**Product**
A plain white ceiling fan with three blades, 1200 mm sweep, for halls, offices and workshops.

**Who needs it and why**
- Building owners who want to cool people in summer and bring warm air down in winter.
- One electrician hangs and wires it alone. Nobody services it afterwards.

**Volume**
- 100,000 a year.

**Must fit**
- Supply 230 V, 50 Hz, through an 8 mm cable (3 × 1.5 mm²) at the ceiling.
- The three-step wall controllers already in these buildings, which lower the speed by putting an impedance in series.
- Ceiling timbers 38 mm thick behind 12.5 mm of lining, up to 80 mm in all, or a concrete slab. Ceilings are not always level.

**Targets**
- Sweep 1200 ± 10 mm, the trade size.
- Lowest point at most 470 mm below the ceiling; blades at least 300 mm below it.
- Motor housing at most 220 mm across, smooth from below, with no screw heads.
- Mass at most 6.5 kg.
- Air delivery at least 150 m³/min at top speed, measured in the room below the fan, on at most 75 W.
- No audible hum in a quiet office at any speed.
- Ten hours a day for ten years without service.

**Safety**
- IEC 60335-2-80, with earthed metalwork.
- The suspension takes 250 N without yielding. A second, independent support holds the fan if the first fails.
- A blocked fan must not overheat.

**Environment**
- Dry rooms, up to 40 °C.

**Our shop and suppliers**
- Presswork, tube and wire work, machining, forging, metal casting, sintering, extrusion, plastic and rubber moulding, welding, coil winding, plating and painting, in house or with regular suppliers. Standard parts come from catalogues.

---

**What the brief asks of the motor and the hanger**

1. **Air and torque.** Delivery is measured in the room, where air dragged along by the jet counts. I size for about 115 m³/min through the blades: 1.92 m³/s over 1.13 m² is 1.7 m/s. Ideal power is 2 × 1.2 × 1.13 × 1.7³ = 13 W. At about half that efficiency the shaft needs 26 W, or 0.7 N·m at 360 rpm.

2. **Suspension.** The proof load is 250 N. Anything that carries the fan must also swing to plumb under a sloping ceiling, and hold the fan while one person wires it.

**A slow motor without gears**

3. **Type.** An electronic permanent-magnet motor would use less power, but it does not follow a series impedance. A four-pole induction motor needs about 4:1 gearing, with wear and noise for ten years. I choose a capacitor induction motor whose outside turns and carries the blades directly.

4. **Poles.** At 50 Hz, 16 poles give 375 rpm, which leaves only 4 % slip at 360 rpm and little torque. Twelve give 500 rpm, and 28 % of the rotor's power becomes heat. Fourteen give 429 rpm and 16 %.

5. **Stator.** It is 130 mm across and 18 mm high, in 36 sheets of 0.5 mm electrical steel. Main and auxiliary windings have 14 coils each, half a pole apart. Twenty-eight 12 mm slots on one circle of 58 mm radius would leave 1 mm teeth, so the auxiliary slots lie deeper, at 44 mm. A 2.5 µF capacitor stays in circuit.

6. **Rotor.** Sixty aluminium bars are cast through a ring of 36 sheets. The alloy is A380, as in the covers. It conducts less well than pure aluminium, so each slot is 42 mm². The bars are skewed by 6°, one bar pitch, against cogging and hum. The air gap is 0.3 mm.

**A housing that hangs on one bearing**

7. **Covers.** Two die-cast covers enclose the motor, 196 mm across. Three M5 screws enter from above, so the underside stays smooth. The rotor is pressed into the bottom cover with 0.10 to 0.18 mm of interference, which carries the torque.

8. **Bearings.** The top cover rests on the outer ring of a 6203, whose inner ring stands on a shaft shoulder. A 6201 guides the bottom. A 50 N wave washer takes out end play. Both are shielded and greased for life.

9. **Shaft.** The covers turn all round the stator, so the only fixed way out for its leads is through the shaft. It has a 9 mm bore, with side holes below and above the upper bearing. Grease can insulate a bearing, and a winding fault could then make covers and blades live. So a sprung 4 mm copper-graphite brush in the shaft's lower end runs on a brass disc in the bottom cover. On the axis even its rim rubs at only 0.07 m/s.

**Blades that stay light and straight**

10. **Blade.** A flat 1.2 mm aluminium blade would sag about 11 mm. A rib 2.5 mm high raises the section's second moment from 17 to about 156 mm⁴. Flat sheet would need 2.5 mm for that, at twice the mass.

11. **Pitch.** A 3 mm steel bracket twists by 9°. At 0.45 m radius and 360 rpm the blade moves at 17 m/s, and the air meets it at about 6°, which leaves 3° of incidence. A steeper blade would slow this motor further.

**A hanger for one pair of hands**

12. **Hook.** A ceiling plate would have to be held up and wired at once, and would tilt the rod with the ceiling. I use a 9 mm J-hook and a rubber grommet, which also damps hum. Lifted by 22.5 mm, the grommet passes over the hook's tip. The rod's top is 24 mm below the hook's bend, so it has room for that.

13. **Rod.** A 22 × 3 mm steel tube, 216 mm long, puts the dome 420 mm below the ceiling. M8 cross bolts with split pins join it to the shaft and to two steel plates that hold the grommet. An M4 screw takes out the play at the shaft.

14. **Second support.** A 2 mm steel rope loops through the shaft, runs up inside the rod and ends at its own screw eye. It bypasses rod, bolts, grommet and hook.

15. **Wiring.** Two plastic canopies slide along the rod to uncover the terminals. The lower one stays about 4 mm clear of the turning cover.

**Making**

- Laminations: one progressive die, with the stator cut from inside the rotor ring.
- Covers: die cast with 3 mm walls. Each cover's seats and register are turned in one chucking, because they set the air gap. The white coat is kept off seats, register, joint faces and blade pads.
- Rotor cage: cast through the stack; its outside and the stack's bore are then turned together.
- Blades and brackets: stamped, pressed and powder coated, with their joints masked, because the coat would insulate them from the covers.
- Shaft: turned, knurled, milled and cross drilled; both journals ground in one holding.
- Rod: sawn, drilled in a jig and reamed, with its earth contacts left bare.
- Plates and capacitor bracket: stamped. Hook: thread rolled, then bent.
- Canopies: injection moulded in flame-retardant ABS. Grommet: compression moulded.
- Slot liners and canopy gasket: cut on steel-rule dies.
- Bought: bearings, wire, capacitor, cut-out, terminals, earth brush and its disc, wedges, rope parts and fasteners.

**Assembly**

1. Press the riveted stator stack onto the shaft. Line the slots, then wind the auxiliary coils, which lie deeper, and the main coils.
2. Fit the wedges, tie on the cut-out, draw the leads up the shaft's bore, and press on both bearings by their inner rings. Press the earth brush into the shaft's lower end.
3. Press the rotor into the bottom cover. Add brass disc and wave washer, bring the cover up round the stator, slide on the top cover and screw it down.
4. Fit earth terminal, capacitor bracket, capacitor and terminal strip.
5. Build up the rod with plates, grommet, canopies, gasket, cores and rope. Bolt it to the shaft, wire the motor, crimp the rope's lower loop and screw the lower canopy fast.
6. Rivet the blades to their brackets.
7. On site, fix hook and eye, hang the fan, clip the rope, wire the supply, close the upper canopy and screw on the blades.

**Check against the brief**

| Target | Verdict |
|---|---|
| Sweep 1200 ± 10 mm | Met: about 1201 mm |
| Lowest point ≤ 470 mm | Met: 420 mm |
| Blades ≥ 300 mm below ceiling | Met: 358 mm, over the rivet heads |
| Housing ≤ 220 mm, smooth below | Met: 196 mm |
| Mass ≤ 6.5 kg | Met: 5.5 kg (electrical steel 1.7, copper 0.5, covers and cage 1.1, blades and brackets 1.0, shaft, rod and hanger 0.8, rest 0.4) |
| Air ≥ 150 m³/min | To be tested; it depends on the air dragged along. At 350 rpm about 112 m³/min passes the blades, so a third more must join it, or the blades must be wider and the motor stronger |
| Power ≤ 75 W | To be tested; I expect about 65 W |
| Wall controllers, hum, ten years | To be tested; ten years are 36,500 h, for which the lives of capacitor, grease and brush must first be worked out |
| 100,000 a year | Not shown; the output of winding and assembly must be worked out |
| Supply cable 8 mm, 3 × 1.5 mm² | Met: an 8 mm clip and a three-way strip for 2.5 mm² |
| Hung and wired by one electrician | To be tested |
| Dry rooms up to 40 °C | To be tested; the winding and the rotor's fit set the limit |
| Suspension 250 N | Met: the hook's thread is worst, 250 N × 14.5 mm / 53 mm³ plus 5 MPa direct = 73 MPa against a yield of 235 |
| Ceiling up to 80 mm, or a slab | Timber met: the thread clamps 85 mm. Bonding the hook in a slab is to be tested |
| Ceiling not level | Met to about 2.5°, with the hook turned so that the rod swings down the slope; beyond that the upper canopy's rim, 64 mm out and 3 mm below the ceiling, touches. The buyer must be asked how steep the ceilings are; steeper ones need this canopy and its screw hole lower on the rod |
| Second support | To be tested; the eye has a wood thread, so for a slab the box must also hold an expansion anchor with an M8 eye, which isn't in the model yet |
| Blocked fan | To be tested; a 130 °C cut-out lies on the main winding |
| IEC 60335-2-80, earthed metalwork | To be tested; I expect about 0.06 Ω from blades to earth, against the 0.1 Ω allowed |

**Weak spots**

- At 65 W I expect about 350 rpm, not the 360 I sized for.
- The press fit closes the air gap to about 0.28 mm. With every tolerance at its worst, about 0.22 mm remains, and the rotor's runout nearly uses that up. This stays open: all runouts and the magnetic pull must be summed before release. If the rotor can touch, it must be bored after pressing, or the gap widened.
- Heat loosens the rotor's fit. I estimate that it holds to a rise of about 90 K. Whether a blocked rotor gets hotter must be measured; if so, it needs a key in the cover.
- The shaft has an earth wire and the rod is bonded to it, but covers and blades are earthed through a sliding contact. This is the main question for the safety test. At the test's 25 A I expect 20 mΩ at the brush, from a drop of 0.5 V, about 5 mΩ at each of six joints and 7 mΩ in the earth wire: 57 mΩ against the 100 allowed. Only the wave washer's 50 N holds the disc to the cover, and grease from the bearing may reach the brush. The resistance from blades to shaft, and the contact's noise and wear over ten years, must be tested. If the contact fails, the motor needs reinforced insulation, and the buyer must agree to unearthed covers and blades.
- A flat blade at 9° moves little air near its root.

design.py (build123d, millimetres) builds the pieces and their assembly, and ends with product, the parts list, where each made piece names the folder of its shop programs. Part 1 of 2:

FILE: design.py
"""Three-blade ceiling fan, 230 V 65 W. A 14-pole capacitor motor turns its covers round a fixed stator."""

import math

from build123d import *


# Fasteners; washers are bore, outside, thickness
M4, M5, M8, M10 = 4, 5, 8, 10
TAP_DRILL, CLEAR = {M4: 3.3, M5: 4.2}, {M4: 4.5, M5: 5.5, M8: 8.2}
PAN_HEAD = {2.2: (4.2, 1.8), 3.5: (6.6, 2.9), M4: (8, 3.1), M5: (9.5, 3.7)}  # ISO 7045 and 7049
NUT, WASHER = {M8: (13, 6.8), M10: (16, 8.4)}, {M8: (8.4, 16, 1.6), M10: (10.5, 20, 2)}  # ISO 4032, ISO 7089
LOCK_WASHER = {M4: (4.1, 7.6, 0.9), M5: (5.1, 9.2, 1.2), M10: (10.2, 18.1, 2.2)}  # DIN 127 B, pressed flat

# Blades and brackets; x runs outward from the fan's axis
BLADE_ANGLES = (90, 210, 330)
PITCH = 9  # the leading edge, at -y, is the higher one
BLADE_T = 1.2
BLADE_OUTLINE = [(118, 0, 120), (99, -65, 18), (597, -54, 9), (602, 0, 400), (597, 54, 9), (99, 65, 18)]  # x, y, corner radius
RIB_X, RIB_L, RIB_W, RIB_H = 337, 348, 27, 2.5
RIVETS, RIVET_D, RIVET_HOLE = [(128, 0), (178, 35), (178, -35)], 6, 6.2
BRACKET_T, NECK = 3, 19  # NECK: half the width between motor and blade
TWIST_FROM, TWIST_TO, BEAD_END, BEAD_H, BEAD_TOP, BEAD_ROOT = 94, 110, 122, 2.5, 9, 16  # half widths of the stiffening bead
BRACKET_SIDE = [(74, 30, 6), (87, 30, 7), (93, NECK, 8), (116, NECK, 20), (172, 47, 12), (190, 47, 10), (190, 17, 8), (156, 17, 16)]  # foot and fork
BRACKET_OUTLINE = [(x, -y, r) for x, y, r in BRACKET_SIDE] + BRACKET_SIDE[::-1]

# Motor covers; the tip of the dome is the origin of covers and shaft
DOME_R, DOME_H, RIM_R, RIM_Z, BAND_R, BAND_H, SEAM = 82, 15, 96, 21, 98, 3.5, 0.3
SKIRT_Z = RIM_Z + SEAM
WALL, BREAK, SPIGOT_R, SPIGOT_Z, SPIGOT_PLAY = 3, 0.5, 92.5, 24.5, 0.11  # BREAK: lead-in chamfers; the spigot is h7 in a register H7, and swells as the rotor is pressed in
SHOULDER_R, SHOULDER_Z, CROWN_FOOT, CROWN_R, CROWN_Z, CROWN_TOP = 94, 49, 72, 66, 56, 61
JOINT_Z, PAD_Z, HUB_R, HUB_Z, HUB_HOLE = 37, 50, 24, 66, 34
BOLT_R, BOSS_R, FOOT_ANGLE, COVER_ANGLES = 85.5, 5, 15, (30, 150, 270)
FOOT_ANGLES = [a + side * FOOT_ANGLE for a in BLADE_ANGLES for side in (-1, 1)]
BOSS_ANGLES = [*COVER_ANGLES, *FOOT_ANGLES]
COVER_DRILL, COVER_TAP = 16, 12.5  # depths

# Shielded bearings to ISO 15, clearance C3: bore, outside, width, outside of the inner ring. Both slide in seats H7
UPPER, UPPER_Z = (17, 40, 12, 24.4), 51  # 6203; it carries the weight
LOWER, LOWER_Z = (12, 32, 10, 18.4), 7  # 6201
LOWER_JOURNAL, UPPER_JOURNAL = LOWER[0] + 0.005, UPPER[0] + 0.005  # the middle of k5
WAVE_H, WAVE_T, SHIM_T = 1.6, 0.4, 0.5  # the wave washer is 3 high when free, and presses with 50 N
SPRING_SEAT_Z, UPPER_TOP, LOWER_TOP = LOWER_Z - WAVE_H - SHIM_T, UPPER_Z + UPPER[2], LOWER_Z + LOWER[2]

# Stator and rotor: 14 + 14 coils give a field of 429 rpm at 50 Hz; the blades hold the rotor to about 350 rpm
LAM_T, LAMS, STACK_Z = 0.5, 36, 22  # electrical steel, insulated on both faces
STACK = LAM_T * LAMS
STATOR_R, STATOR_BORE, AIR_GAP = 65, 20, 0.3
POLES, SLOT_D, SLOT_MOUTH, MAIN_R, AUX_R = 14, 12, 3, 58, 44
POLE = 360 / POLES
STACK_HOLE_R, STACK_RIVET, STACK_RIVET_HOLE, VENT_D = 26, 4, 4.1, 12
LINER_T, LINER_OUT, LINER_WRAP, WEDGE_T, WEDGE_WRAP = 0.25, 2.5, 335, 0.35, 90  # a wedge laps each edge of its liner by 3
COIL_HEAD, COIL_W, COIL_H, CUT_OUT_W, CUT_OUT_L = 8, 7.4, 4.5, 3, 13
ROTOR_R, BARS, BAR_L, BAR_W, BRIDGE, SKEW = 78.5, 60, 9.5, 5, 0.35, 6  # BRIDGE: iron between bar and bore; SKEW: degrees over the stack
ROTOR_BORE_R, ROTOR_SKIM = STATOR_R + AIR_GAP, 0.1  # the skim is bored out of the cast rotor
BAR_R = ROTOR_BORE_R + BRIDGE + BAR_L / 2
SEAT_R, ROTOR_TIGHT, END_RING, LAND_H = 80, 0.1, 5, 20  # bars and end rings are sized for A380, not for pure aluminium
LEDGE, LEDGE_Z = 2.5, STACK_Z - END_RING  # the rotor stands on it

# Shaft and downrod
SHAFT_Z, SHAFT_TOP, SHAFT_D, SHAFT_BORE, BORE_Z, COLLAR_D = 6, 141, 16.9, 9, 42, 22
KNURL_D, RELIEF_W, RELIEF_DEPTH, BORE_TIP = STATOR_BORE + 0.08, 2, 0.25, BORE_Z - 1.6
BRUSH_D, BRUSH_L, BRUSH_TIGHT, BRUSH_OUT = 6, 12, 0.02, SHAFT_Z - SPRING_SEAT_Z - SHIM_T  # the earth brush, in the shaft's lower end, runs on the shim
LEAD_HOLE, LEAD_IN_Z, LEAD_OUT_Z, ROPE_HOLE, ROPE_Z = 6, 45.5, 74, 3, 106
EARTH_Z, FLAT_Z, FLAT_L, FLAT_R = 88, 91, 16, SHAFT_D / 2 - 1  # the earth terminal lies on a flat
ROD_D, ROD_WALL, ROD_Z, ROD_TOP, SOCKET_D, SOCKET_L = 22, 3, 111, 327, 17, 33  # the socket is reamed for the shaft
ROD_SCREW_Z, LOWER_BOLT_Z, UPPER_BOLT_Z, BOLT_HOLE = 117, 129, 315, CLEAR[M8]
ROD_SCREW_HOLE = 5  # the screw draws the shaft against the rod's wall, and leaves the weight to the bolt
CABLE_HOLE, CABLE_IN_Z, CABLE_OUT_Z, ROPE_OUT_HOLE = 10, 304, 150, 5

# Carrier of capacitor and terminal strip
CARRIER_T, CARRIER_H, CARRIER_Z, CARRIER_HALF, CARRIER_BEND, CARRIER_PITCH = 1.5, 26, 89, 14, 1.5, 12
CAPACITOR_WING, CAPACITOR_Y, CAPACITOR_EAR, STRIP_WING, STRIP_Y, STRIP_PITCH = -38, -6, 24.5, -26, -12, 8
TAPPING_PILOT, STRIP_PILOT, CARRIER_HOLE, WING_CORNER = 2.7, 1.7, CLEAR[M4], 3
CAPACITOR, EAR_T, STRIP_BODY_H, STRIP_WIRE_Z, TERMINAL_T = (37, 28, 17), 2.5, 6.4, 3.4, 0.75

# Hanger. Lifted by HOOK_LIFT, the grommet passes over the hook's tip and under its nut, and the rod passes under its bend
CEILING, LINING, JOIST, GROMMET_Z, GROMMET_D, GROMMET_ROOT, GROMMET_BORE = 420, 12.5, 38, 370, 32, 20, 12
SHACKLE_T, SHACKLE_W, SHACKLE_Z = 1.5, 24, (UPPER_BOLT_Z + GROMMET_Z) / 2
HOOK_WIRE, HOOK_THREAD, HOOK_TIP, HOOK_SHANK, HOOK_THREAD_L = 9, M10, 12, 150, 115  # it clamps up to 85 of joist and lining, or is bonded in a slab
HOOK_R, HOOK_LIFT = (GROMMET_ROOT + HOOK_WIRE) / 2, HOOK_TIP + GROMMET_ROOT / 2 + 0.5
CLIP_D, CLIP_T, CLIP_W, CLIP_ARM = 8, 1.2, 10, 12  # the P-clip on the building's cable; CLIP_ARM: from the cable to the screw
EYE_X, EYE_D, EYE_THREAD, PIN_AT = 40, 6, 60, 35  # PIN_AT: from a cross bolt's head to its split pin

# Canopies: radius of the rim, radius at half the bell's height, height of the bell, height with the neck
UPPER_CANOPY, UPPER_CANOPY_Z = (64, 54, 76, 122), CEILING - 3
LOWER_CANOPY, LOWER_CANOPY_Z = (60, 52, 103, 103), 61
CANOPY_END_R, CANOPY_NECK_R, CANOPY_WALL = 35, 32, 2
COLLAR_H, COLLAR_BORE, LUG_R, LUG_W, LUG_Z = 12, ROD_D + 0.5, 14, 9, 5.5
CANOPY_SCREWS_Z = (LOWER_CANOPY_Z + LOWER_CANOPY[3] + LUG_Z, UPPER_CANOPY_Z - UPPER_CANOPY[3] - LUG_Z)  # both are tapped in the rod
GASKET = (ROD_D - 1.2, 32, 5)  # it grips the rod and seats the lower canopy

UP, DOWN = (Align.CENTER, Align.CENTER, Align.MIN), (Align.CENTER, Align.CENTER, Align.MAX)


def polar(radius, angle, *z):
    return (radius * math.cos(math.radians(angle)), radius * math.sin(math.radians(angle)), *z)


def path(*corners, close=False):
    """Straight lines through (x, y) or (x, y, corner radius)."""
    radii = [c[2] if len(c) > 2 else 0 for c in corners]
    return FilletPolyline([c[:2] for c in corners], radius=radii if close else radii[1:-1], close=close)


def outline(*corners):
    with BuildSketch() as sketch:
        with BuildLine():
            path(*corners, close=True)
        make_face()
    return sketch.sketch


def revolved(*corners):
    """A body of revolution about z, from corners (r, z) or (r, z, corner radius)."""
    with BuildPart() as body:
        with BuildSketch(Plane.XZ):
            add(outline(*corners))
        revolve(axis=Axis.Z)
    return body.part


def make_blade():
    with BuildPart() as blade:
        with BuildSketch():
            add(outline(*BLADE_OUTLINE))
        extrude(amount=BLADE_T)
        for level, mode in ((BLADE_T, Mode.ADD), (0, Mode.SUBTRACT)):  # the rib, pressed upward
            with BuildSketch(Plane.XY.offset(level)), Locations((RIB_X, 0)):
                SlotOverall(RIB_L, RIB_W)
            extrude(amount=RIB_H, taper=45, mode=mode)
        fillet([e for e in blade.edges() if abs(e.center().Y) < RIB_W and abs(e.center().X - RIB_X) < RIB_L / 2 + 1
                and e.bounding_box().size.Z < 0.01], BLADE_T)
        with Locations(*RIVETS):
            Hole(RIVET_HOLE / 2)
    return blade.part


def bracket_form(lift):
    """All that lies under the bracket's skin, lift above its underside: level foot, twisted neck, pitched fork."""
    top, root = BEAD_TOP + lift / 4, BEAD_ROOT + lift / 4
    stations = [(60, 0, BEAD_H), (TWIST_FROM, 0, BEAD_H), (TWIST_TO, PITCH, BEAD_H), (TWIST_TO + 3, PITCH, BEAD_H), (BEAD_END, PITCH, 0), (205, PITCH, 0)]
    with BuildPart() as form:
        for x, twist, bead in stations:
            with BuildSketch(Plane(Rot(-twist, 0, 0) * Plane.YZ.offset(x).location)):
                with BuildLine():
                    Line((-top, lift + bead), (top, lift + bead))
                    for s in (-1, 1):
                        Bezier((s * top, lift + bead), (s * (top + 3), lift + bead), (s * (root - 3), lift), (s * root, lift))
                    Polyline((root, lift), (65, lift), (65, -30), (-65, -30), (-65, lift), (-root, lift))
                make_face()
        loft(ruled=True)
    return form.part


def make_blade_bracket():
    with BuildPart() as bracket:
        with BuildSketch():
            add(outline(*BRACKET_OUTLINE))
        extrude(amount=15, both=True)
        add(bracket_form(BRACKET_T), mode=Mode.INTERSECT)
        add(bracket_form(0), mode=Mode.SUBTRACT)
        with Locations(polar(BOLT_R, FOOT_ANGLE), polar(BOLT_R, -FOOT_ANGLE)):
            Hole(CLEAR[M5] / 2)
        with Locations(Rot(-PITCH, 0, 0)), Locations(*RIVETS):
            Hole(RIVET_HOLE / 2)
    return bracket.part


def make_bottom_cover():
    sphere = (DOME_R**2 + DOME_H**2) / (2 * DOME_H)
    spigot, seat, floor = SPIGOT_R - SPIGOT_PLAY / 2, LOWER[1] / 2, DOME_H + WALL

    def inside(r, *corner):
        return (r, sphere - math.sqrt((sphere - WALL) ** 2 - r**2), *corner)

    with BuildPart() as cover:
        with BuildSketch(Plane.XZ):
            with BuildLine():
                RadiusArc((0, 0), (DOME_R, DOME_H), -sphere)
                rim = path((DOME_R, DOME_H), (RIM_R - 0.5, DOME_H, 2.5), (RIM_R, RIM_Z),
                           (spigot, RIM_Z), (spigot, SPIGOT_Z - BREAK), (spigot - BREAK, SPIGOT_Z), (SPIGOT_R - 2.5, SPIGOT_Z), (SPIGOT_R - WALL, floor, 1.5),
                           (SEAT_R + WALL + 1, floor, 1.5), (SEAT_R + WALL, JOINT_Z), (SEAT_R + BREAK, JOINT_Z), (SEAT_R, JOINT_Z - BREAK),
                           (SEAT_R, LEDGE_Z), (SEAT_R - LEDGE, LEDGE_Z), inside(SEAT_R - LEDGE - 1))  # spigot and rotor seat
                hub = path(inside(seat + 7), inside(seat + 4.3, 1.5), (seat + 3.5, LOWER_TOP), (seat + BREAK, LOWER_TOP), (seat, LOWER_TOP - BREAK),
                           (seat, SPRING_SEAT_Z), (seat - 3.5, SPRING_SEAT_Z), (seat - 4, WALL, 1), (0, WALL), (0, 0))  # seat of the 6201
                RadiusArc(rim @ 1, hub @ 0, sphere - WALL)
            make_face()
        revolve(axis=Axis.Z)
        with Locations([polar(BOLT_R, a, JOINT_Z) for a in COVER_ANGLES]):
            Cone(BOSS_R + 0.45, BOSS_R, JOINT_Z - floor + 0.5, align=DOWN)
            Hole(M5 / 2, COVER_TAP)
            Hole(TAP_DRILL[M5] / 2, COVER_DRILL)
    return cover.part


def top_cover_bosses(stock=0):
    """Screw bosses under the shoulder, each tied to the wall by a rib; stock lies on the joint face."""
    root, depth = PAD_Z - WALL, PAD_Z - WALL - JOINT_Z + stock
    with BuildPart() as boss:
        with BuildSketch(Plane.XY.offset(root)):
            with Locations((BOLT_R + BOSS_R, 0)):
                Rectangle(BOSS_R - 1, WALL + 1)
        extrude(amount=-depth, taper=3)
        with Locations((BOLT_R, 0, root)):
            Cone(BOSS_R + 0.3 - depth * math.tan(math.radians(3.5)), BOSS_R + 0.3, depth, align=DOWN)
    with BuildPart() as bosses:
        with Locations([Rot(0, 0, a) for a in BOSS_ANGLES]):
            add(boss.part)
    return bosses.part


def make_top_cover():
    seat = UPPER[1] / 2
    with BuildPart() as cover:
        add(revolved((0, SKIRT_Z), (BAND_R, SKIRT_Z), (BAND_R - 0.2, SKIRT_Z + BAND_H, 1.5), (RIM_R + 0.5, SKIRT_Z + BAND_H + 1, 1), (SHOULDER_R, SHOULDER_Z, 7),
                     (CROWN_FOOT, SHOULDER_Z, 3), (CROWN_R, CROWN_Z, 6), (HUB_R + 0.5, CROWN_TOP, 2), (HUB_R, HUB_Z, 1.5), (0, HUB_Z)))
        with BuildPart(mode=Mode.SUBTRACT):  # the room inside, with the seat of the 6203
            add(revolved((0, SKIRT_Z), (SPIGOT_R + BREAK, SKIRT_Z), (SPIGOT_R, SKIRT_Z + BREAK), (SPIGOT_R, JOINT_Z), (SPIGOT_R - 0.8, JOINT_Z),
                         (SHOULDER_R - WALL, SHOULDER_Z - WALL, 4), (CROWN_FOOT - 1, SHOULDER_Z - WALL, 6), (CROWN_R - 1, CROWN_Z - WALL, 3),
                         (HUB_R, CROWN_TOP - WALL, 1.5), (HUB_R - 0.5, UPPER_Z), (seat + BREAK, UPPER_Z), (seat, UPPER_Z + BREAK),
                         (seat, UPPER_TOP), (HUB_HOLE / 2, UPPER_TOP), (HUB_HOLE / 2, HUB_Z), (0, HUB_Z)))
            add(top_cover_bosses(), mode=Mode.SUBTRACT)
        with Locations([polar(BOLT_R, a, PAD_Z) for a in BOSS_ANGLES]):
            Cone(BOSS_R + 0.8, BOSS_R + 0.5, WALL, align=DOWN)
        for angles, d in ((COVER_ANGLES, CLEAR[M5]), (FOOT_ANGLES, M5)):
            with Locations([polar(BOLT_R, a, PAD_Z) for a in angles]):
                Hole(d / 2, PAD_Z - JOINT_Z)
    return cover.part


def make_stator_lamination():
    with BuildPart() as lamination:
        with BuildSketch():
            Circle(STATOR_R)
            Circle(STATOR_BORE / 2, mode=Mode.SUBTRACT)
            for radius, start in ((MAIN_R, 0), (AUX_R, POLE / 2)):
                with PolarLocations(radius, POLES, start):
                    Circle(SLOT_D / 2, mode=Mode.SUBTRACT)
                    Rectangle(STATOR_R, SLOT_MOUTH, align=(Align.MIN, Align.CENTER), mode=Mode.SUBTRACT)
            for d, start in ((STACK_RIVET_HOLE, 0), (VENT_D, 45)):
                with PolarLocations(STACK_HOLE_R, 4, start):
                    Circle(d / 2, mode=Mode.SUBTRACT)
        extrude(amount=LAM_T)
    return lamination.part


def make_slot_film(radius, thickness, wrap, middle, out=LINER_OUT):
    """An arc of film along a slot whose mouth is at +x; it stands out at both ends of the stack."""
    with BuildPart() as film:
        with BuildSketch(Plane.XZ.rotated((0, 0, middle - wrap / 2))), Locations((radius, -out)):
            Rectangle(thickness, STACK + 2 * out, align=(Align.MAX, Align.MIN))
        revolve(axis=Axis.Z, revolution_arc=wrap)
    return film.part


def make_slot_liner():
    return make_slot_film(SLOT_D / 2, LINER_T, LINER_WRAP, 180)


def make_winding(radius):
    # Coils in series, each round one tooth and sharing its slots with its neighbours; one body for all turns and their varnish
    across, half_chord = polar(radius, POLE / 2)
    with BuildPart() as coil:
        with BuildSketch(Plane.YZ):
            RectangleRounded(2 * half_chord + 2, STACK + 2 * COIL_HEAD, 6)
            RectangleRounded(2 * half_chord - 6, STACK + 2 * (COIL_HEAD - COIL_H), 1, mode=Mode.SUBTRACT)
        extrude(amount=COIL_W / 2, both=True)
        fillet([e for f in coil.faces().filter_by(Axis.X) for e in f.outer_wire().edges()], 1.5)
    with BuildPart() as winding:
        with PolarLocations(radius, POLES):
            Cylinder(SLOT_D / 2 - LINER_T, STACK + 2 * LINER_OUT)
        with PolarLocations(across, POLES, POLE / 2):
            add(coil.part)
        with Locations((0, 0, -STACK / 2)), PolarLocations(radius, POLES):  # the wedges press the turns back
            add(make_slot_film(SLOT_D / 2 - LINER_T + 2, WEDGE_T + 2, WEDGE_WRAP + 2, 0, COIL_HEAD + 1), mode=Mode.SUBTRACT)
    return winding.part


def make_rotor_lamination():
    with BuildPart() as lamination:
        with BuildSketch():
            Circle(ROTOR_R)
            Circle(ROTOR_BORE_R, mode=Mode.SUBTRACT)
            with PolarLocations(BAR_R, BARS):
                SlotOverall(BAR_L, BAR_W, mode=Mode.SUBTRACT)
        extrude(amount=LAM_T)
    return lamination.part


def make_rotor_cage():
    """Two end rings, a jacket and skewed bars, cast through the stack, which stands on z = 0."""
    bore, land, top, step = ROTOR_BORE_R, SEAT_R + ROTOR_TIGHT / 2, STACK + END_RING, LAND_H - END_RING
    with BuildPart() as bar:
        for z, angle in ((0, 0), (STACK, SKEW)):
            with BuildSketch(Plane.XY.offset(z)), Locations(polar(BAR_R + 0.05, angle)):
                SlotOverall(BAR_L - 0.2, BAR_W - 0.2, rotation=angle)
        loft()
    with BuildPart() as cage:
        add(revolved((bore + 0.3, 0), (bore + 1, -END_RING), (land - 0.6, -END_RING), (land, 1 - END_RING), (land, step), (SEAT_R - 0.2, step),
                     (SEAT_R - 0.45, top, 0.8), (bore + 1, top, 0.8), (bore + 0.3, STACK), (ROTOR_R, STACK), (ROTOR_R, 0)))
        with PolarLocations(0, BARS):
            add(bar.part)
    return cage.part


def shaft_profile(stock=0):
    """(r, z) from the lower end upward; stock lies on the two journals."""
    low, up, stem, knurl, collar = LOWER_JOURNAL / 2 + stock, UPPER_JOURNAL / 2 + stock, SHAFT_D / 2, KNURL_D / 2, COLLAR_D / 2
    return [(low - 0.5, SHAFT_Z), (low, SHAFT_Z + 1), (low, LOWER_TOP), (stem, LOWER_TOP), (stem, LOWER_TOP + 0.5),
            (knurl - 0.6, LOWER_TOP + 0.5), (knurl, LOWER_TOP + 3),
            (knurl, STACK_Z + STACK), (collar, STACK_Z + STACK), (collar, UPPER_Z), (up, UPPER_Z), (up, UPPER_TOP + 1), (stem, UPPER_TOP + 2),
            (stem, SHAFT_TOP - 1), (stem - 1, SHAFT_TOP)]


# The shaft's holes through one wall: direction, height, diameter. Leads pass the large ones
SHAFT_HOLES = [(270, LEAD_IN_Z, LEAD_HOLE), (270, LEAD_OUT_Z, LEAD_HOLE), (270, EARTH_Z, M4),
               (90, CARRIER_Z - CARRIER_PITCH / 2, M4), (90, CARRIER_Z + CARRIER_PITCH / 2, M4), (90, ROD_SCREW_Z, M4)]
ROD_HOLES = [(180, CABLE_IN_Z, CABLE_HOLE), (270, CABLE_OUT_Z, CABLE_HOLE), (90, CABLE_OUT_Z, ROPE_OUT_HOLE), (90, ROD_SCREW_Z, ROD_SCREW_HOLE),
             *[(90, z, M4) for z in CANOPY_SCREWS_Z]]
RELIEFS = [(LOWER[0] / 2, LOWER_TOP - RELIEF_W), (UPPER[0] / 2, UPPER_Z)]  # journal's radius, lower edge of the groove


def radial(angle, z, radius=0):
    """A place on a round piece whose z points outward."""
    return Rot(0, 0, angle) * Pos(radius, 0, z) * Rot(0, 90, 0)

def make_shaft():
    bore = SHAFT_BORE / 2
    with BuildPart() as shaft:
        add(revolved((0, SHAFT_Z + BRUSH_L + 1.1), (BRUSH_D / 2, SHAFT_Z + BRUSH_L), (BRUSH_D / 2, SHAFT_Z), *shaft_profile(), (bore + BREAK, SHAFT_TOP), (bore, SHAFT_TOP - BREAK), (bore, BORE_Z), (0, BORE_TIP)))
        for radius, z in RELIEFS:
            add(make_ring(2 * (radius - RELIEF_DEPTH), COLLAR_D, RELIEF_W).moved(Pos(0, 0, z)), mode=Mode.SUBTRACT)
        with Locations(radial(270, FLAT_Z, FLAT_R)):
            Box(FLAT_L, SHAFT_D, SHAFT_D, align=UP, mode=Mode.SUBTRACT)
        for angle, z, d in SHAFT_HOLES:
            with Locations(radial(angle, z)):
                Cylinder(d / 2, COLLAR_D, align=UP, mode=Mode.SUBTRACT)
        for z, d in ((ROPE_Z, ROPE_HOLE), (LOWER_BOLT_Z, BOLT_HOLE)):
            with Locations(radial(0, z)):
                Hole(d / 2)
    return shaft.part

def make_downrod():
    with BuildPart() as rod:
        add(make_ring(ROD_D - 2 * ROD_WALL, ROD_D, ROD_TOP - ROD_Z))
        Cylinder(SOCKET_D / 2, SOCKET_L, align=UP, mode=Mode.SUBTRACT)
        with Locations(radial(0, LOWER_BOLT_Z - ROD_Z), radial(90, UPPER_BOLT_Z - ROD_Z)):
            Hole(BOLT_HOLE / 2)
        for angle, z, d in ROD_HOLES:
            with Locations(radial(angle, z - ROD_Z)):
                Cylinder(d / 2, ROD_D, align=UP, mode=Mode.SUBTRACT)
    return rod.part


def make_capacitor_bracket():
    """A U whose web lies on the shaft; the shaft's axis is z."""
    back, half = SHAFT_D / 2, CARRIER_HALF - CARRIER_T
    with BuildPart() as carrier:
        with BuildSketch():
            add(outline((-half, CAPACITOR_WING), (-half, back, CARRIER_BEND), (half, back, CARRIER_BEND), (half, STRIP_WING), (CARRIER_HALF, STRIP_WING),
                        *[(x, back + CARRIER_T, CARRIER_BEND + CARRIER_T) for x in (CARRIER_HALF, -CARRIER_HALF)], (-CARRIER_HALF, CAPACITOR_WING)))
        extrude(amount=CARRIER_H / 2, both=True)
        fillet(carrier.edges().filter_by(Axis.X).filter_by_position(Axis.Y, CAPACITOR_WING - 1, STRIP_WING + 1), WING_CORNER)
        with Locations([radial(90, s * CARRIER_PITCH / 2, back) for s in (-1, 1)]):
            Hole(CARRIER_HOLE / 2)
        with Locations(Pos(0, CAPACITOR_Y - CAPACITOR_EAR) * radial(180, 0, CARRIER_HALF)):
            Hole(TAPPING_PILOT / 2, CARRIER_T)
        with Locations([Pos(0, STRIP_Y + s * STRIP_PITCH / 2) * radial(0, 0, CARRIER_HALF) for s in (-1, 1)]):
            Hole(STRIP_PILOT / 2, CARRIER_T)
    return carrier.part


def make_shackle_plate():
    with BuildPart() as plate:
        with BuildSketch():
            SlotCenterToCenter(GROMMET_Z - UPPER_BOLT_Z, SHACKLE_W)
        extrude(amount=SHACKLE_T)
        with GridLocations(GROMMET_Z - UPPER_BOLT_Z, 0, 2, 1):
            Hole(BOLT_HOLE / 2)
        with GridLocations(STRIP_PITCH, 0, 2, 1):
            Hole(STRIP_PILOT / 2)
        Hole(TAPPING_PILOT / 2)  # the front plate carries the supply strip, the back one the cable clip
    return plate.part


def make_hanger_grommet():
    bore, flange, root, half, groove = GROMMET_BORE / 2, GROMMET_D / 2, GROMMET_ROOT / 2, ROD_D / 2, HOOK_WIRE / 2 + 0.5
    side = [(bore, half), (flange, half, 1.5), (flange, groove, 1), (root, groove, groove - 0.5)]
    return revolved(*side, *[(r, -z, *corner) for r, z, *corner in side[::-1]])


def make_j_hook():
    """Bent about the grommet's axis, y. The M10 thread is rolled on the wire."""
    with BuildPart() as hook:
        with BuildLine(Plane.XZ) as wire:
            Line((HOOK_R, HOOK_SHANK), (HOOK_R, 0))
            ThreePointArc((HOOK_R, 0), (0, -HOOK_R), (-HOOK_R, 0))
            Line((-HOOK_R, 0), (-HOOK_R, HOOK_TIP))
        with BuildSketch(Plane.XY.offset(HOOK_SHANK)), Locations((HOOK_R, 0)):
            Circle(HOOK_WIRE / 2)
        sweep(path=wire.line)
        with Locations((HOOK_R, 0, HOOK_SHANK)):
            Cylinder(HOOK_THREAD / 2, HOOK_THREAD_L, align=DOWN)
    return hook.part


def canopy_body(rim, waist, bell, height, wall=0):
    """A bell that stands on its rim, with a neck if it is higher; with wall, the room inside it."""
    with BuildPart() as body:
        with BuildSketch(Plane.XZ) as section:
            with BuildLine():
                end = (CANOPY_END_R - 1.1 * wall, bell) if height > bell else (CANOPY_END_R - 0.6 * wall, bell - wall)
                neck = [(CANOPY_NECK_R - wall, height - wall)] if height > bell else []
                side = ThreePointArc((rim - 1.1 * wall, 0), (waist - 1.1 * wall, bell / 2), end)
                Polyline(end, *neck, (0, height - wall), (0, 0), side @ 0)
            make_face()
            for corner, radius in zip([*neck, end], (5 - wall, 5 + wall)):
                fillet(section.vertices().sort_by_distance(corner)[0], radius)
        revolve(axis=Axis.Z)
    return body.part


def make_canopy(rim, waist, bell, height):
    bore, top = COLLAR_BORE / 2, height + COLLAR_H
    with BuildPart() as canopy:
        with BuildSketch(Plane.YZ):  # collar and lug of the screw
            add(outline((-LUG_W / 2 - 0.2, height), (LUG_W / 2 + 0.2, height), *[(s * LUG_W / 2, height + LUG_Z + LUG_W / 2, 3) for s in (1, -1)]))
        extrude(amount=LUG_R)
        with Locations((0, 0, height)):
            Cone(bore + CANOPY_WALL + 0.5, bore + CANOPY_WALL, COLLAR_H, align=UP)
        add(canopy_body(rim, waist, bell, height))
        fillet(canopy.faces().filter_by(Plane.XY).filter_by_position(Axis.Z, height - 0.1, height + 0.1)[0].inner_wires()[0].edges(), 0.6)
        add(canopy_body(rim, waist, bell, height, CANOPY_WALL), mode=Mode.SUBTRACT)
        with Locations((0, 0, top)):
            Cone(bore + 0.2, bore, COLLAR_H + CANOPY_WALL, align=DOWN, mode=Mode.SUBTRACT)
        with Locations(radial(0, height + LUG_Z)):
            Cylinder(CLEAR[M4] / 2, LUG_R, align=UP, mode=Mode.SUBTRACT)
    return canopy.part


# Bought parts

def make_ring(bore, outside, height):
    with BuildPart() as ring:
        Cylinder(outside / 2, height, align=UP)
        if bore:
            Hole(bore / 2)
    return ring.part


def make_rivet(d, grip):
    with BuildPart() as rivet:
        with BuildSketch(Plane.XZ):
            with BuildLine():
                RadiusArc((0, 0.6 * d), (0.875 * d, 0), 0.94 * d)
                Polyline((0.875 * d, 0), (d / 2, 0), (d / 2, -grip), (0.875 * d, -grip))
                RadiusArc((0.875 * d, -grip), (0, -grip - 0.6 * d), 0.94 * d)
                Line((0, -grip - 0.6 * d), (0, 0.6 * d))
            make_face()
        revolve(axis=Axis.Z)
    return rivet.part


def make_pan_screw(d, length, pointed=False):
    head, height = PAN_HEAD[d]
    tip = [(d / 2, 0.8 * d - length), (0.1 * d, -length)] if pointed else [(d / 2, 0.12 * d - length), (0.38 * d, -length)]
    with BuildPart() as screw:
        add(revolved((0, height), (head / 2, height, height / 2), (head / 2, 0), (d / 2, 0), *tip, (0, -length)))
        with Locations((0, 0, height)), PolarLocations(0, 2, 0, 180):
            Box(head / 2, d / 5, height, mode=Mode.SUBTRACT)
    return screw.part


def make_nut(d, flats, height):
    with BuildPart() as nut:
        with BuildSketch():
            RegularPolygon(flats / 2, 6, major_radius=False)
        extrude(amount=height)
        if d:
            Hole(d / 2)
    return nut.part


def make_cross_bolt():
    with BuildPart() as bolt:
        add(make_nut(0, NUT[M8][0], 5.3))
        Cylinder(M8 / 2, 40, align=DOWN)
        with Locations(radial(0, -PIN_AT)):
            Hole(2 / 2)
    return bolt.part


def make_split_pin():
    """Opened behind an 8 mm bolt whose axis is y."""
    with BuildPart() as pin:
        with BuildSketch(Plane.XZ):
            with Locations((0, 6)):
                Circle(1.75)
                Circle(0.85, mode=Mode.SUBTRACT)
            Polygon((0.7, 4.6), (-0.7, 4.6), (-0.7, -4.2), (-7.2, -8), (-6.8, -8.7), (0, -4.8), (6.8, -8.7), (7.2, -8), (0.7, -4.2), align=None)
        extrude(amount=0.7, both=True)
    return pin.part


def make_earth_brush():
    """A brass sleeve that stands on z = 0; the brush comes out below it."""
    r = (BRUSH_D + BRUSH_TIGHT) / 2
    return revolved((0, -BRUSH_OUT), (2, -BRUSH_OUT), (2, 0), (r, 0), (r, BRUSH_L - 0.5), (r - 0.5, BRUSH_L), (0, BRUSH_L))


def make_wave_washer():
    rise = (WAVE_H - WAVE_T) / 2
    edges = [Edge.make_spline([polar(r, a, rise + rise * math.cos(math.radians(3 * a))) for a in range(0, 360, 10)], periodic=True) for r in (13.2, 15.8)]
    with BuildPart() as washer:
        extrude(Face.make_surface_from_curves(*edges), amount=WAVE_T, dir=(0, 0, 1))
    return washer.part


def make_box(length, width, height, corner):
    with BuildPart() as box:
        Box(length, width, height, align=UP)
        fillet(box.edges().filter_by(Axis.Y), corner)
    return box.part


def make_lacing():
    """Binds the cut-out to a coil's head."""
    with BuildPart() as lacing:
        with BuildSketch(Plane.XZ):
            RectangleRounded(CUT_OUT_W + COIL_W + 1, COIL_H + 1, 1)
            RectangleRounded(CUT_OUT_W + COIL_W, COIL_H, 0.5, mode=Mode.SUBTRACT)
        extrude(amount=1.5, both=True)
    return lacing.part


def make_capacitor():
    with BuildPart() as capacitor:
        add(make_box(*CAPACITOR, 1))
        with BuildSketch(), Locations((CAPACITOR_EAR - 1.5, 0)):
            RectangleRounded(13, 12, 4)
        extrude(amount=EAR_T)
        with Locations((CAPACITOR_EAR, 0)):
            Hole(4.3 / 2)
    return capacitor.part


def make_strip_housing():
    with BuildPart() as housing:
        Box(21, 5.1, 2.5, align=UP)
        with GridLocations(STRIP_PITCH, 0, 3, 1):
            Box(7, 16.5, STRIP_BODY_H, align=UP)
        with GridLocations(STRIP_PITCH, 8.4, 3, 2):
            Cylinder(3.05, 13, align=UP)
            with Locations((0, 0, STRIP_WIRE_Z)):
                Cylinder(2.25, 13, align=UP, mode=Mode.SUBTRACT)
        with GridLocations(STRIP_PITCH, 0, 3, 1), Locations(radial(90, STRIP_WIRE_Z)):
            Hole(4.45 / 2)
        with GridLocations(STRIP_PITCH, 0, 2, 1):
            Hole(2.7 / 2)
    return housing.part


def make_strip_terminals():
    with BuildPart() as terminals:
        with GridLocations(STRIP_PITCH, 8.4, 3, 2), Locations((0, 0, 11.5)):
            Cylinder(2.5 / 2, 7, align=DOWN)
            Cylinder(4 / 2, 1.8, align=DOWN)
            Box(4, 0.8, 1.8, mode=Mode.SUBTRACT)
        with GridLocations(STRIP_PITCH, 0, 3, 1), Locations(radial(90, STRIP_WIRE_Z)):
            Cylinder(4.4 / 2, 12.5)
            Hole(2.8 / 2)
    return terminals.part


def make_ring_terminal():
    with BuildPart() as terminal:
        add(make_ring(4.3, 8, TERMINAL_T))
        with Locations((5, 0)):
            Box(3.6, 2.8, TERMINAL_T, align=UP)
        with Locations(radial(0, 1.65, 6.2)):
            add(make_ring(1.8, 3.3, 4.8))
    return terminal.part


def make_bush(hole, wall):
    """Lines a hole that wires pass; two barbed fingers snap behind the wall."""
    r, catch, end = hole / 2, -wall - 0.15, -wall - 1.35
    with BuildPart() as bush:
        add(revolved((r - 0.7, catch), (r + 0.35, catch), (r - 0.1, end), (r - 0.7, end)))
        Box(2 * hole, 2, -2 * end, mode=Mode.INTERSECT)
        add(revolved((r - 0.7, catch), (r, catch), (r, 0), (r + 1, 0), (r + 1, 1, 0.4), (r - 0.7, 1, 0.6)))
        with GridLocations(0, 2.5, 1, 2):
            Box(2 * hole, 0.5, -end, align=DOWN, mode=Mode.SUBTRACT)
    return bush.part


def make_p_clip():
    r = CLIP_D / 2
    with BuildPart() as clip:
        with BuildSketch(Plane.XZ):
            Rectangle(CLIP_ARM + CLIP_W / 2, 2 * CLIP_T, align=(Align.MIN, Align.MIN))
            with Locations((0, r + CLIP_T)):
                Circle(r + CLIP_T)
                Circle(r, mode=Mode.SUBTRACT)
        extrude(amount=CLIP_W / 2, both=True)
        with Locations((CLIP_ARM, 0)):
            Hole(4.4 / 2)
    return clip.part


def make_screw_eye():
    r = EYE_D / 2
    with BuildPart() as eye:
        add(revolved((0, 8), (r, 8), (r, 8 - EYE_THREAD), (0.2, -EYE_THREAD), (0, -EYE_THREAD)))
        with Locations((0, 0, 18)):
            Torus(10, r, rotation=(90, 0, 0))
    return eye.part


def make_rope_clip():
    """Two nuts draw a plate down on both strands."""
    with BuildPart() as clip:
        Box(5, 12, 28)
        with BuildSketch():
            SlotOverall(4, 2, rotation=90)
        extrude(amount=14, both=True, mode=Mode.SUBTRACT)
        with Locations(radial(0, 7, 2.5), radial(0, -7, 2.5)):
            add(make_nut(0, 5.5, 2.4))
            Cylinder(3 / 2, 5, align=UP)
    return clip.part


def make_ferrule():
    with BuildPart() as ferrule:
        with BuildSketch():
            SlotOverall(6.5, 4.5)
            SlotOverall(4, 2, mode=Mode.SUBTRACT)
        extrude(amount=4, both=True)
    return ferrule.part


if __name__ == "__main__":
    blade, bracket, blade_rivet = make_blade(), make_blade_bracket(), make_rivet(RIVET_D, BLADE_T + BRACKET_T)
    stator_sheet, rotor_sheet, liner = make_stator_lamination(), make_rotor_lamination(), make_slot_liner()
    wedge, stack_rivet = make_slot_film(SLOT_D / 2 - LINER_T, WEDGE_T, WEDGE_WRAP, 0), make_rivet(STACK_RIVET, STACK)
    plate, bolt, pin, cable_bush = make_shackle_plate(), make_cross_bolt(), make_split_pin(), make_bush(CABLE_HOLE, ROD_WALL)
    lock, washer = ({d: make_ring(*size) for d, size in sizes.items()} for sizes in (LOCK_WASHER, WASHER))
    nut = {d: make_nut(d, *size) for d, size in NUT.items()}
    bracket_screw, cover_screw, carrier_screw, short_screw = (make_pan_screw(*size) for size in ((M5, 12), (M5, 25), (M4, 8), (M4, 6)))
    strip_housing, strip_terminals = make_strip_housing(), make_strip_terminals()
    strip_screw, tapping_screw = (make_pan_screw(d, 9.5, pointed=True) for d in (2.2, 3.5))
    on_lock = {d: Pos(0, 0, size[2]) for d, size in LOCK_WASHER.items()}

    slots = [Rot(0, 0, i * POLE / 2) * Pos(AUX_R if i % 2 else MAIN_R, 0, STACK_Z) for i in range(2 * POLES)]
    arms = [Rot(0, 0, a) * Pos(0, 0, PAD_Z) for a in BLADE_ANGLES]
    blade_seats = [arm * Rot(-PITCH, 0, 0) * Pos(0, 0, -BLADE_T) for arm in arms]
    foot_seats = [Pos(polar(BOLT_R, a, PAD_Z + BRACKET_T)) for a in FOOT_ANGLES]
    cover_seats = [Pos(polar(BOLT_R, a, PAD_Z)) for a in COVER_ANGLES]
    carrier_seats = [radial(90, CARRIER_Z + s * CARRIER_PITCH / 2, SHAFT_D / 2 + CARRIER_T) for s in (-1, 1)]
    earth_seat, rod_seat = radial(270, EARTH_Z, FLAT_R) * Rot(0, 0, 180), radial(90, ROD_SCREW_Z, ROD_D / 2)
    capacitor_seat = Location(Plane((-CARRIER_HALF, CAPACITOR_Y, CARRIER_Z), (0, -1, 0), (-1, 0, 0)))
    motor_strip = Location(Plane((CARRIER_HALF, STRIP_Y, CARRIER_Z), (0, 1, 0), (1, 0, 0)))  # live, auxiliary winding, neutral
    supply_strip = radial(270, SHACKLE_Z, ROD_D / 2 + SHACKLE_T)  # live, earth, neutral: the installer's terminals
    strips = (motor_strip, supply_strip)
    cable_seat = Location(Plane((CLIP_ARM, ROD_D / 2 + SHACKLE_T, SHACKLE_Z), (-1, 0, 0), (0, 1, 0)))
    # Each cross bolt: its middle, with z toward the head, and half of its grip. It carries in shear; its nut is run up snug and pinned
    crossings = [(radial(180, LOWER_BOLT_Z), ROD_D / 2 + WASHER[M8][2]), *[(radial(270, z), ROD_D / 2 + SHACKLE_T) for z in (UPPER_BOLT_Z, GROMMET_Z)]]
    joist_faces = [Pos(HOOK_R, 0, CEILING) * Rot(180, 0, 0), Pos(HOOK_R, 0, CEILING + LINING + JOIST)]
    lower_canopy, upper_canopy = Pos(0, 0, LOWER_CANOPY_Z) * Rot(0, 0, 90), Pos(0, 0, UPPER_CANOPY_Z) * Rot(0, 0, 90) * Rot(180, 0, 0)
    STACK_MID, CUT_OUT_Z = STACK_Z + STACK / 2, STACK_Z + STACK + COIL_HEAD - COIL_H
    # The cut-out lies on the main winding, which is the hotter one when the fan is blocked
    cut_out_seat = Rot(0, 0, 270 + 2 * POLE) * Pos(polar(MAIN_R, POLE / 2)[0] - COIL_W / 2 - CUT_OUT_W / 2, 0, CUT_OUT_Z)
    ferrule_seat, rope_seat = Pos(0, 20, 130), Pos(24, 0, 360) * Rot(0, 27, 0)

    assembly = Compound(children=[
        Pos(0, 0, 0) * make_shaft(),  # Shaft-1
        *[Pos(0, 0, STACK_Z + i * LAM_T) * stator_sheet for i in range(LAMS)],  # Stator lamination
        *[Pos(polar(STACK_HOLE_R, a, STACK_Z + STACK)) * stack_rivet for a in range(0, 360, 90)],  # Stack rivet
        *[slot * liner for slot in slots],  # Slot liner
        *[slot * wedge for slot in slots],  # Slot wedge
        Pos(0, 0, STACK_MID) * make_winding(MAIN_R),  # Main winding-1
        Pos(0, 0, STACK_MID) * Rot(0, 0, POLE / 2) * make_winding(AUX_R),  # Auxiliary winding-1
        cut_out_seat * make_box(CUT_OUT_W, CUT_OUT_L, COIL_H, 0.8),  # Thermal cut-out-1
        cut_out_seat * Pos(COIL_W / 2, 0, COIL_H / 2) * make_lacing(),  # Lacing-1
        Pos(0, 0, UPPER_Z) * make_ring(UPPER[0], UPPER[3], UPPER[2]),  # Upper bearing inner ring-1
        Pos(0, 0, UPPER_Z) * make_ring(UPPER[3] + 0.5, UPPER[1], UPPER[2]),  # Upper bearing outer ring-1
        Pos(0, 0, LOWER_Z) * make_ring(LOWER[0], LOWER[3], LOWER[2]),  # Lower bearing inner ring-1
        Pos(0, 0, LOWER_Z) * make_ring(LOWER[3] + 0.5, LOWER[1], LOWER[2]),  # Lower bearing outer ring-1
        Pos(0, 0, SHAFT_Z) * make_earth_brush(),  # Earth brush-1
        Pos(0, 0, SPRING_SEAT_Z) * make_ring(0, 31.8, SHIM_T),  # Shim-1
        Pos(0, 0, SPRING_SEAT_Z + SHIM_T) * make_wave_washer(),  # Wave washer-1
        *[Pos(0, 0, STACK_Z + i * LAM_T) * Rot(0, 0, (i + 0.5) * SKEW / LAMS) * rotor_sheet for i in range(LAMS)],  # Rotor lamination
        Pos(0, 0, STACK_Z) * make_rotor_cage(),  # Rotor cage-1
        Pos(0, 0, 0) * make_bottom_cover(),  # Bottom cover-1
        Pos(0, 0, 0) * make_top_cover(),  # Top cover-1
        *[seat * lock[M5] for seat in cover_seats + foot_seats],  # Spring washer M5
        *[seat * on_lock[M5] * cover_screw for seat in cover_seats],  # Cover screw
        *[seat * on_lock[M5] * bracket_screw for seat in foot_seats],  # Bracket screw
        *[arm * bracket for arm in arms],  # Blade bracket
        *[seat * blade for seat in blade_seats],  # Blade
        *[seat * Pos(x, y, BLADE_T + BRACKET_T) * blade_rivet for seat in blade_seats for x, y in RIVETS],  # Blade rivet
        Pos(0, 0, CARRIER_Z) * make_capacitor_bracket(),  # Capacitor bracket-1
        earth_seat * make_ring_terminal(),  # Earth ring terminal-1
        *[seat * lock[M4] for seat in (*carrier_seats, earth_seat * Pos(0, 0, TERMINAL_T), rod_seat)],  # Spring washer M4
        *[seat * on_lock[M4] * carrier_screw for seat in carrier_seats],  # Carrier screw
        earth_seat * Pos(0, 0, TERMINAL_T) * on_lock[M4] * short_screw,  # Earth screw-1
        capacitor_seat * make_capacitor(),  # Run capacitor-1
        capacitor_seat * Pos(CAPACITOR_EAR, 0, EAR_T) * tapping_screw,  # Capacitor screw-1
        *[seat * strip_housing for seat in strips],  # Terminal strip housing
        *[seat * strip_terminals for seat in strips],  # Terminal strip terminals

        *[seat * Pos(s * STRIP_PITCH / 2, 0, STRIP_BODY_H) * strip_screw for seat in strips for s in (-1, 1)],  # Strip screw
        radial(270, LEAD_IN_Z, COLLAR_D / 2) * make_bush(LEAD_HOLE, (COLLAR_D - SHAFT_BORE) / 2),  # Lead inlet bush-1
        radial(270, LEAD_OUT_Z, SHAFT_D / 2) * make_bush(LEAD_HOLE, (SHAFT_D - SHAFT_BORE) / 2),  # Lead outlet bush-1
        Pos(0, 0, ROD_Z) * make_downrod(),  # Downrod-1
        *[radial(a, z, ROD_D / 2) * cable_bush for a, z, d in ROD_HOLES if d == CABLE_HOLE],  # Cable bush
        rod_seat * on_lock[M4] * carrier_screw,  # Rod screw-1
        *[crossings[0][0] * Rot(a, 0, 0) * Pos(0, 0, ROD_D / 2) * washer[M8] for a in (0, 180)],  # Cross bolt washer
        *[mid * Pos(0, 0, half) * bolt for mid, half in crossings],  # Cross bolt
        *[mid * Pos(0, 0, -half) * Rot(180, 0, 0) * nut[M8] for mid, half in crossings],  # Cross bolt nut
        *[mid * radial(180, half - PIN_AT) * Rot(0, 0, 90) * pin for mid, half in crossings],  # Split pin
        *[radial(a, SHACKLE_Z, ROD_D / 2) * plate for a in (270, 90)],  # Shackle plate
        cable_seat * make_p_clip(),  # Cable clip-1
        cable_seat * Pos(CLIP_ARM, 0, 2 * CLIP_T) * tapping_screw,  # Clip screw-1
        crossings[2][0] * make_hanger_grommet(),  # Hanger grommet-1
        crossings[2][0] * Pos(0, 0, -ROD_D / 2) * make_ring(WASHER[M8][0], GROMMET_BORE, ROD_D),  # Grommet sleeve-1
        Pos(0, 0, GROMMET_Z) * make_j_hook(),  # J-hook-1
        *[face * washer[M10] for face in joist_faces],  # Hook washer
        *[face * Pos(0, 0, WASHER[M10][2]) * lock[M10] for face in joist_faces],  # Spring washer M10
        *[face * Pos(0, 0, WASHER[M10][2]) * on_lock[M10] * nut[M10] for face in joist_faces],  # Hook nut
        Pos(EYE_X, 0, CEILING) * Rot(180, 0, 0) * make_screw_eye(),  # Safety eye-1
        ferrule_seat * make_ferrule(),  # Rope ferrule-1
        rope_seat * make_rope_clip(),  # Rope clip-1
        Pos(0, 0, LOWER_CANOPY_Z + LOWER_CANOPY[3] - CANOPY_WALL - GASKET[2]) * make_ring(*GASKET),  # Canopy gasket-1
        lower_canopy * make_canopy(*LOWER_CANOPY),  # Lower canopy-1
        upper_canopy * make_canopy(*UPPER_CANOPY),  # Upper canopy-1

        *[radial(90, z, LUG_R) * short_screw for z in CANOPY_SCREWS_Z],  # Canopy screw
    ])

    def copies(name, last, first=1):
        return [f"{name}-{i}" for i in range(first, last + 1)]

    def put(names, way, travel=40, **more):
        return {"put": names if isinstance(names, list) else [names], "from": way, "travel": travel, **more}

    def made(folder, material, finish, **more):
        return {"folder": folder, "material": material, "finish": finish, **more}

    def bought(name, material, finish, grams, **more):
        return {"bought": name, "material": material, "finish": finish, "grams": grams, **more}

    def wire(finish, *points, d=1.8):
        ways = [tuple((Vector(b) - Vector(a)).normalized()) for a, b in zip(points[:1] + points, points[1:] + points[-1:])]
        return {"d": d, "finish": finish, "through": [["frame", p, way] for p, way in zip(points, ways)]}

    def spot(seat, *point):
        return tuple((seat * Pos(*point)).position)

    def terminal(strip, pole, side):
        """Into pole -1, 0 or 1 of a strip, from one side (1) or the other (-1)."""
        return [spot(strip, pole * STRIP_PITCH, side * y, STRIP_WIRE_Z) for y in (15, 10, 4)]

    def cut_out(end):
        return spot(cut_out_seat, 0, end * CUT_OUT_L / 2, COIL_H / 2)

    def through_shaft(x, y):
        """From above the stator, inside the upper bearing, to the outside of the shaft."""
        return [(x, -16, LEAD_IN_Z + y), (x, -10, LEAD_IN_Z + y), (x, -2.4, LEAD_IN_Z + y), (x, y, LEAD_IN_Z + 6),
                (x, y, LEAD_OUT_Z - 6), (x, -2.4, LEAD_OUT_Z - y), (x, -10, LEAD_OUT_Z - y)]

    def through_rod(pole, u, v):
        """From the supply strip, in at the rod's upper bush and out at its lower one."""
        return [*terminal(supply_strip, pole, -1)[::-1], (-23, -9 + 2 * u, UPPER_BOLT_Z + 7), (-22, u, CABLE_IN_Z + 7), (-14, u, CABLE_IN_Z + v),
                (-9, u, CABLE_IN_Z + v), (v - 1, u, CABLE_IN_Z - 10), (u - 1, v - 1, CABLE_OUT_Z + 10), (u, -9, CABLE_OUT_Z - v), (u, -14, CABLE_OUT_Z - v)]

    ABOVE, BELOW, LEFT, RIGHT, FRONT, BACK = (0, 0, 1), (0, 0, -1), (-1, 0, 0), (1, 0, 0), (0, -1, 0), (0, 1, 0)
    COIL_TOP, CAPACITOR_TOP = STACK_Z + STACK + COIL_HEAD - 1, CARRIER_Z + CAPACITOR[1] / 2
    OVER_COILS, SHEATH = COIL_TOP + 2.2, [spot(cable_seat, 0, y, CLIP_D / 2 + CLIP_T) for y in (9, 0, -8)]
    ROPE_IN_ROD = [(0, 17, CABLE_OUT_Z - 6), (0, 9.5, CABLE_OUT_Z), (1, 5, CABLE_OUT_Z + 8), (4, 3, CABLE_IN_Z), (6, 0, UPPER_BOLT_Z), (6, 0, ROD_TOP), (10, 1, ROD_TOP + 8)]
    LOWERED, RAISED = {"aside": {"Upper canopy-1": (0, 0, -100)}}, {"aside": {"Lower canopy-1": (0, 0, 100)}}
    WHITE, UPPER_BEARING, LOWER_BEARING = "#eef0f0 paint", "deep groove ball bearing 6203-2Z C3", "deep groove ball bearing 6201-2Z C3"
    SPIGOT_AT, LAND_AT = (SPIGOT_R - SPIGOT_PLAY / 2, 0, SPIGOT_Z - 2), (SEAT_R + ROTOR_TIGHT / 2, 0, END_RING)
    stator_sheets, rotor_sheets = copies("Stator lamination", LAMS), copies("Rotor lamination", LAMS)
    liners, wedges = copies("Slot liner", 2 * POLES), copies("Slot wedge", 2 * POLES)

    product = {
        "name": "Ceiling fan",
        "yearly": 100000,
        "pieces": {
            "Blade": made("blade", "aluminium 5052-H32", WHITE),
            "Blade bracket": made("blade_bracket", "mild steel S235", WHITE),
            "Bottom cover": made("bottom_cover", "aluminium A380", WHITE),
            "Top cover": made("top_cover", "aluminium A380", WHITE),
            "Shaft": made("shaft", "free-cutting steel 11SMnPb30", "zinc steel"),
            "Stator lamination": made("stator_lamination", "electrical steel M400-50A", "steel"),
            "Rotor lamination": made("rotor_lamination", "electrical steel M400-50A", "steel"),
            "Rotor cage": made("rotor_cage", "aluminium A380", "aluminium"),
            "Slot liner": made("slot_liner", "PET", "white plastic", flexible=True),
            "Capacitor bracket": made("capacitor_bracket", "galvanised steel DX51D", "zinc steel"),
            "Downrod": made("downrod", "mild steel S235", WHITE),
            "Shackle plate": made("shackle_plate", "mild steel S235", "zinc steel"),
            "Hanger grommet": made("hanger_grommet", "rubber EPDM", "black rubber"),
            "J-hook": made("j_hook", "mild steel S235", "zinc steel"),
            "Upper canopy": made("upper_canopy", "ABS V0", "#f4f4f0 plastic"),
            "Lower canopy": made("lower_canopy", "ABS V0", "#f4f4f0 plastic"),
            "Canopy gasket": made("canopy_gasket", "rubber EPDM", "black rubber"),
            "Main winding": bought("enamelled copper wire 0.28, motor winding 230 V 65 W, 14 coils of 355 turns", "copper", "copper", 265),
            "Auxiliary winding": bought("enamelled copper wire 0.28, motor winding 230 V, 14 coils of 310 turns", "copper", "copper", 200),
            "Slot wedge": bought("preformed polyester slot wedge 9 x 0.35, class B, cut to 23", "PET", "white plastic", 0.1, flexible=True),
            "Thermal cut-out": bought("thermal cut-out 130 C 250 V 2 A, sleeved, for windings", "steel", "white plastic", 1),
            "Lacing": bought("polyester lacing cord", "fabric", "white fabric", 0.1),
            "Run capacitor": bought("run capacitor 2.5 uF 450 V, box with ear and leads", "abs filled with film and resin", "black plastic", 24),
            "Terminal strip housing": bought("screw terminal strip, 3-way, 2.5 mm2, 450 V", "pa6", "white plastic", 2.6),
            "Terminal strip terminals": bought("screw terminal strip, 3-way, 2.5 mm2, 450 V", "brass", "brass", 4),
            "Earth ring terminal": bought("crimp ring terminal M4, uninsulated, 0.5-1.5 mm2", "copper, tinned", "tin", 0.6),
            "Lead inlet bush": bought("nylon snap bush for a 6 mm hole, 6.5 mm wall", "pa6", "black plastic", 0.1),
            "Lead outlet bush": bought("nylon snap bush for a 6 mm hole, 4 mm wall", "pa6", "black plastic", 0.1),
            "Cable bush": bought("nylon snap bush for a 10 mm hole, 3 mm wall", "pa6", "black plastic", 0.2),
            "Upper bearing inner ring": bought(UPPER_BEARING, "bearing steel 100Cr6", "steel", 20),
            "Upper bearing outer ring": bought(UPPER_BEARING, "bearing steel 100Cr6", "steel", 45),
            "Lower bearing inner ring": bought(LOWER_BEARING, "bearing steel 100Cr6", "steel", 11),
            "Lower bearing outer ring": bought(LOWER_BEARING, "bearing steel 100Cr6", "steel", 26),
            "Wave washer": bought("wave spring washer for bearing 6201, 31.6 x 26.4 x 0.4, 50 N", "spring steel", "bright steel", 0.7, flexible=True),
            "Shim": bought("punched disc 31.8 x 0.5, hard brass", "brass", "brass", 3.4),
            "Earth brush": bought("copper-graphite earthing brush 4 round, with spring and copper shunt in a brass sleeve 6 r6 x 12", "brass", "brass", 2),
            "Blade rivet": {"bought": f"RIVET {RIVET_D}x{BLADE_T + BRACKET_T:g}", "finish": "zinc steel"},
            "Stack rivet": {"bought": f"RIVET {STACK_RIVET}x{STACK:g}"},
            "Cover screw": {"bought": "ISO7045 M5x25"},
            "Bracket screw": {"bought": "ISO7045 M5x12"},
            "Carrier screw": {"bought": "ISO7045 M4x8"},
            "Earth screw": {"bought": "ISO7045 M4x6"},
            "Capacitor screw": {"bought": "TAPPING 3.5x9.5"},
            "Clip screw": {"bought": "TAPPING 3.5x9.5"},
            "Cable clip": bought("nylon P-clip 8 mm, 10 wide, M4, black", "pa6", "black plastic", 0.75, flexible=True),
            "Strip screw": {"bought": "TAPPING 2.2x9.5"},
            "Canopy screw": {"bought": "ISO7045 M4x6"},
            "Rod screw": {"bought": "ISO7045 M4x8"},
            "Spring washer M4": bought("spring lock washer M4, DIN 127 B, 4.1 x 7.6 x 0.9", "zinc steel", "zinc steel", 0.2),
            "Spring washer M5": bought("spring lock washer M5, DIN 127 B, 5.1 x 9.2 x 1.2", "zinc steel", "zinc steel", 0.4),
            "Spring washer M10": bought("spring lock washer M10, DIN 127 B, 10.2 x 18.1 x 2.2", "zinc steel", "zinc steel", 2.6),
            "Cross bolt": bought("hexagon bolt M8 x 40 with split pin hole, DIN 962 S", "steel", "zinc steel", 21,
                                 threads=[{"male": True, "d": 8, "pitch": 1.25, "from": (0, 0, -18), "to": (0, 0, -40)}]),
            "Cross bolt nut": {"bought": "ISO4032 M8"},
            "Cross bolt washer": {"bought": "ISO7089 M8"},
            "Split pin": bought("opened split pin ISO1234 2 x 16, in 8 mm pin, zinc-plated steel", "mild steel", "zinc steel", 0.4, flexible=True),
            "Grommet sleeve": bought("round spacer M8 x 22, bore 8.4, outside 12, steel", "steel", "zinc steel", 10),
            "Hook nut": {"bought": "ISO4032 M10"},
            "Hook washer": {"bought": "ISO7089 M10"},
            "Safety eye": bought("welded screw eye 6 x 65, wood thread 60 long", "steel", "zinc steel", 27),
            "Rope ferrule": bought("crimp ferrule for 2 mm wire rope", "aluminium", "aluminium", 0.4),
            "Rope clip": bought("duplex clip for 2 mm wire rope", "steel", "zinc steel", 9),
        },
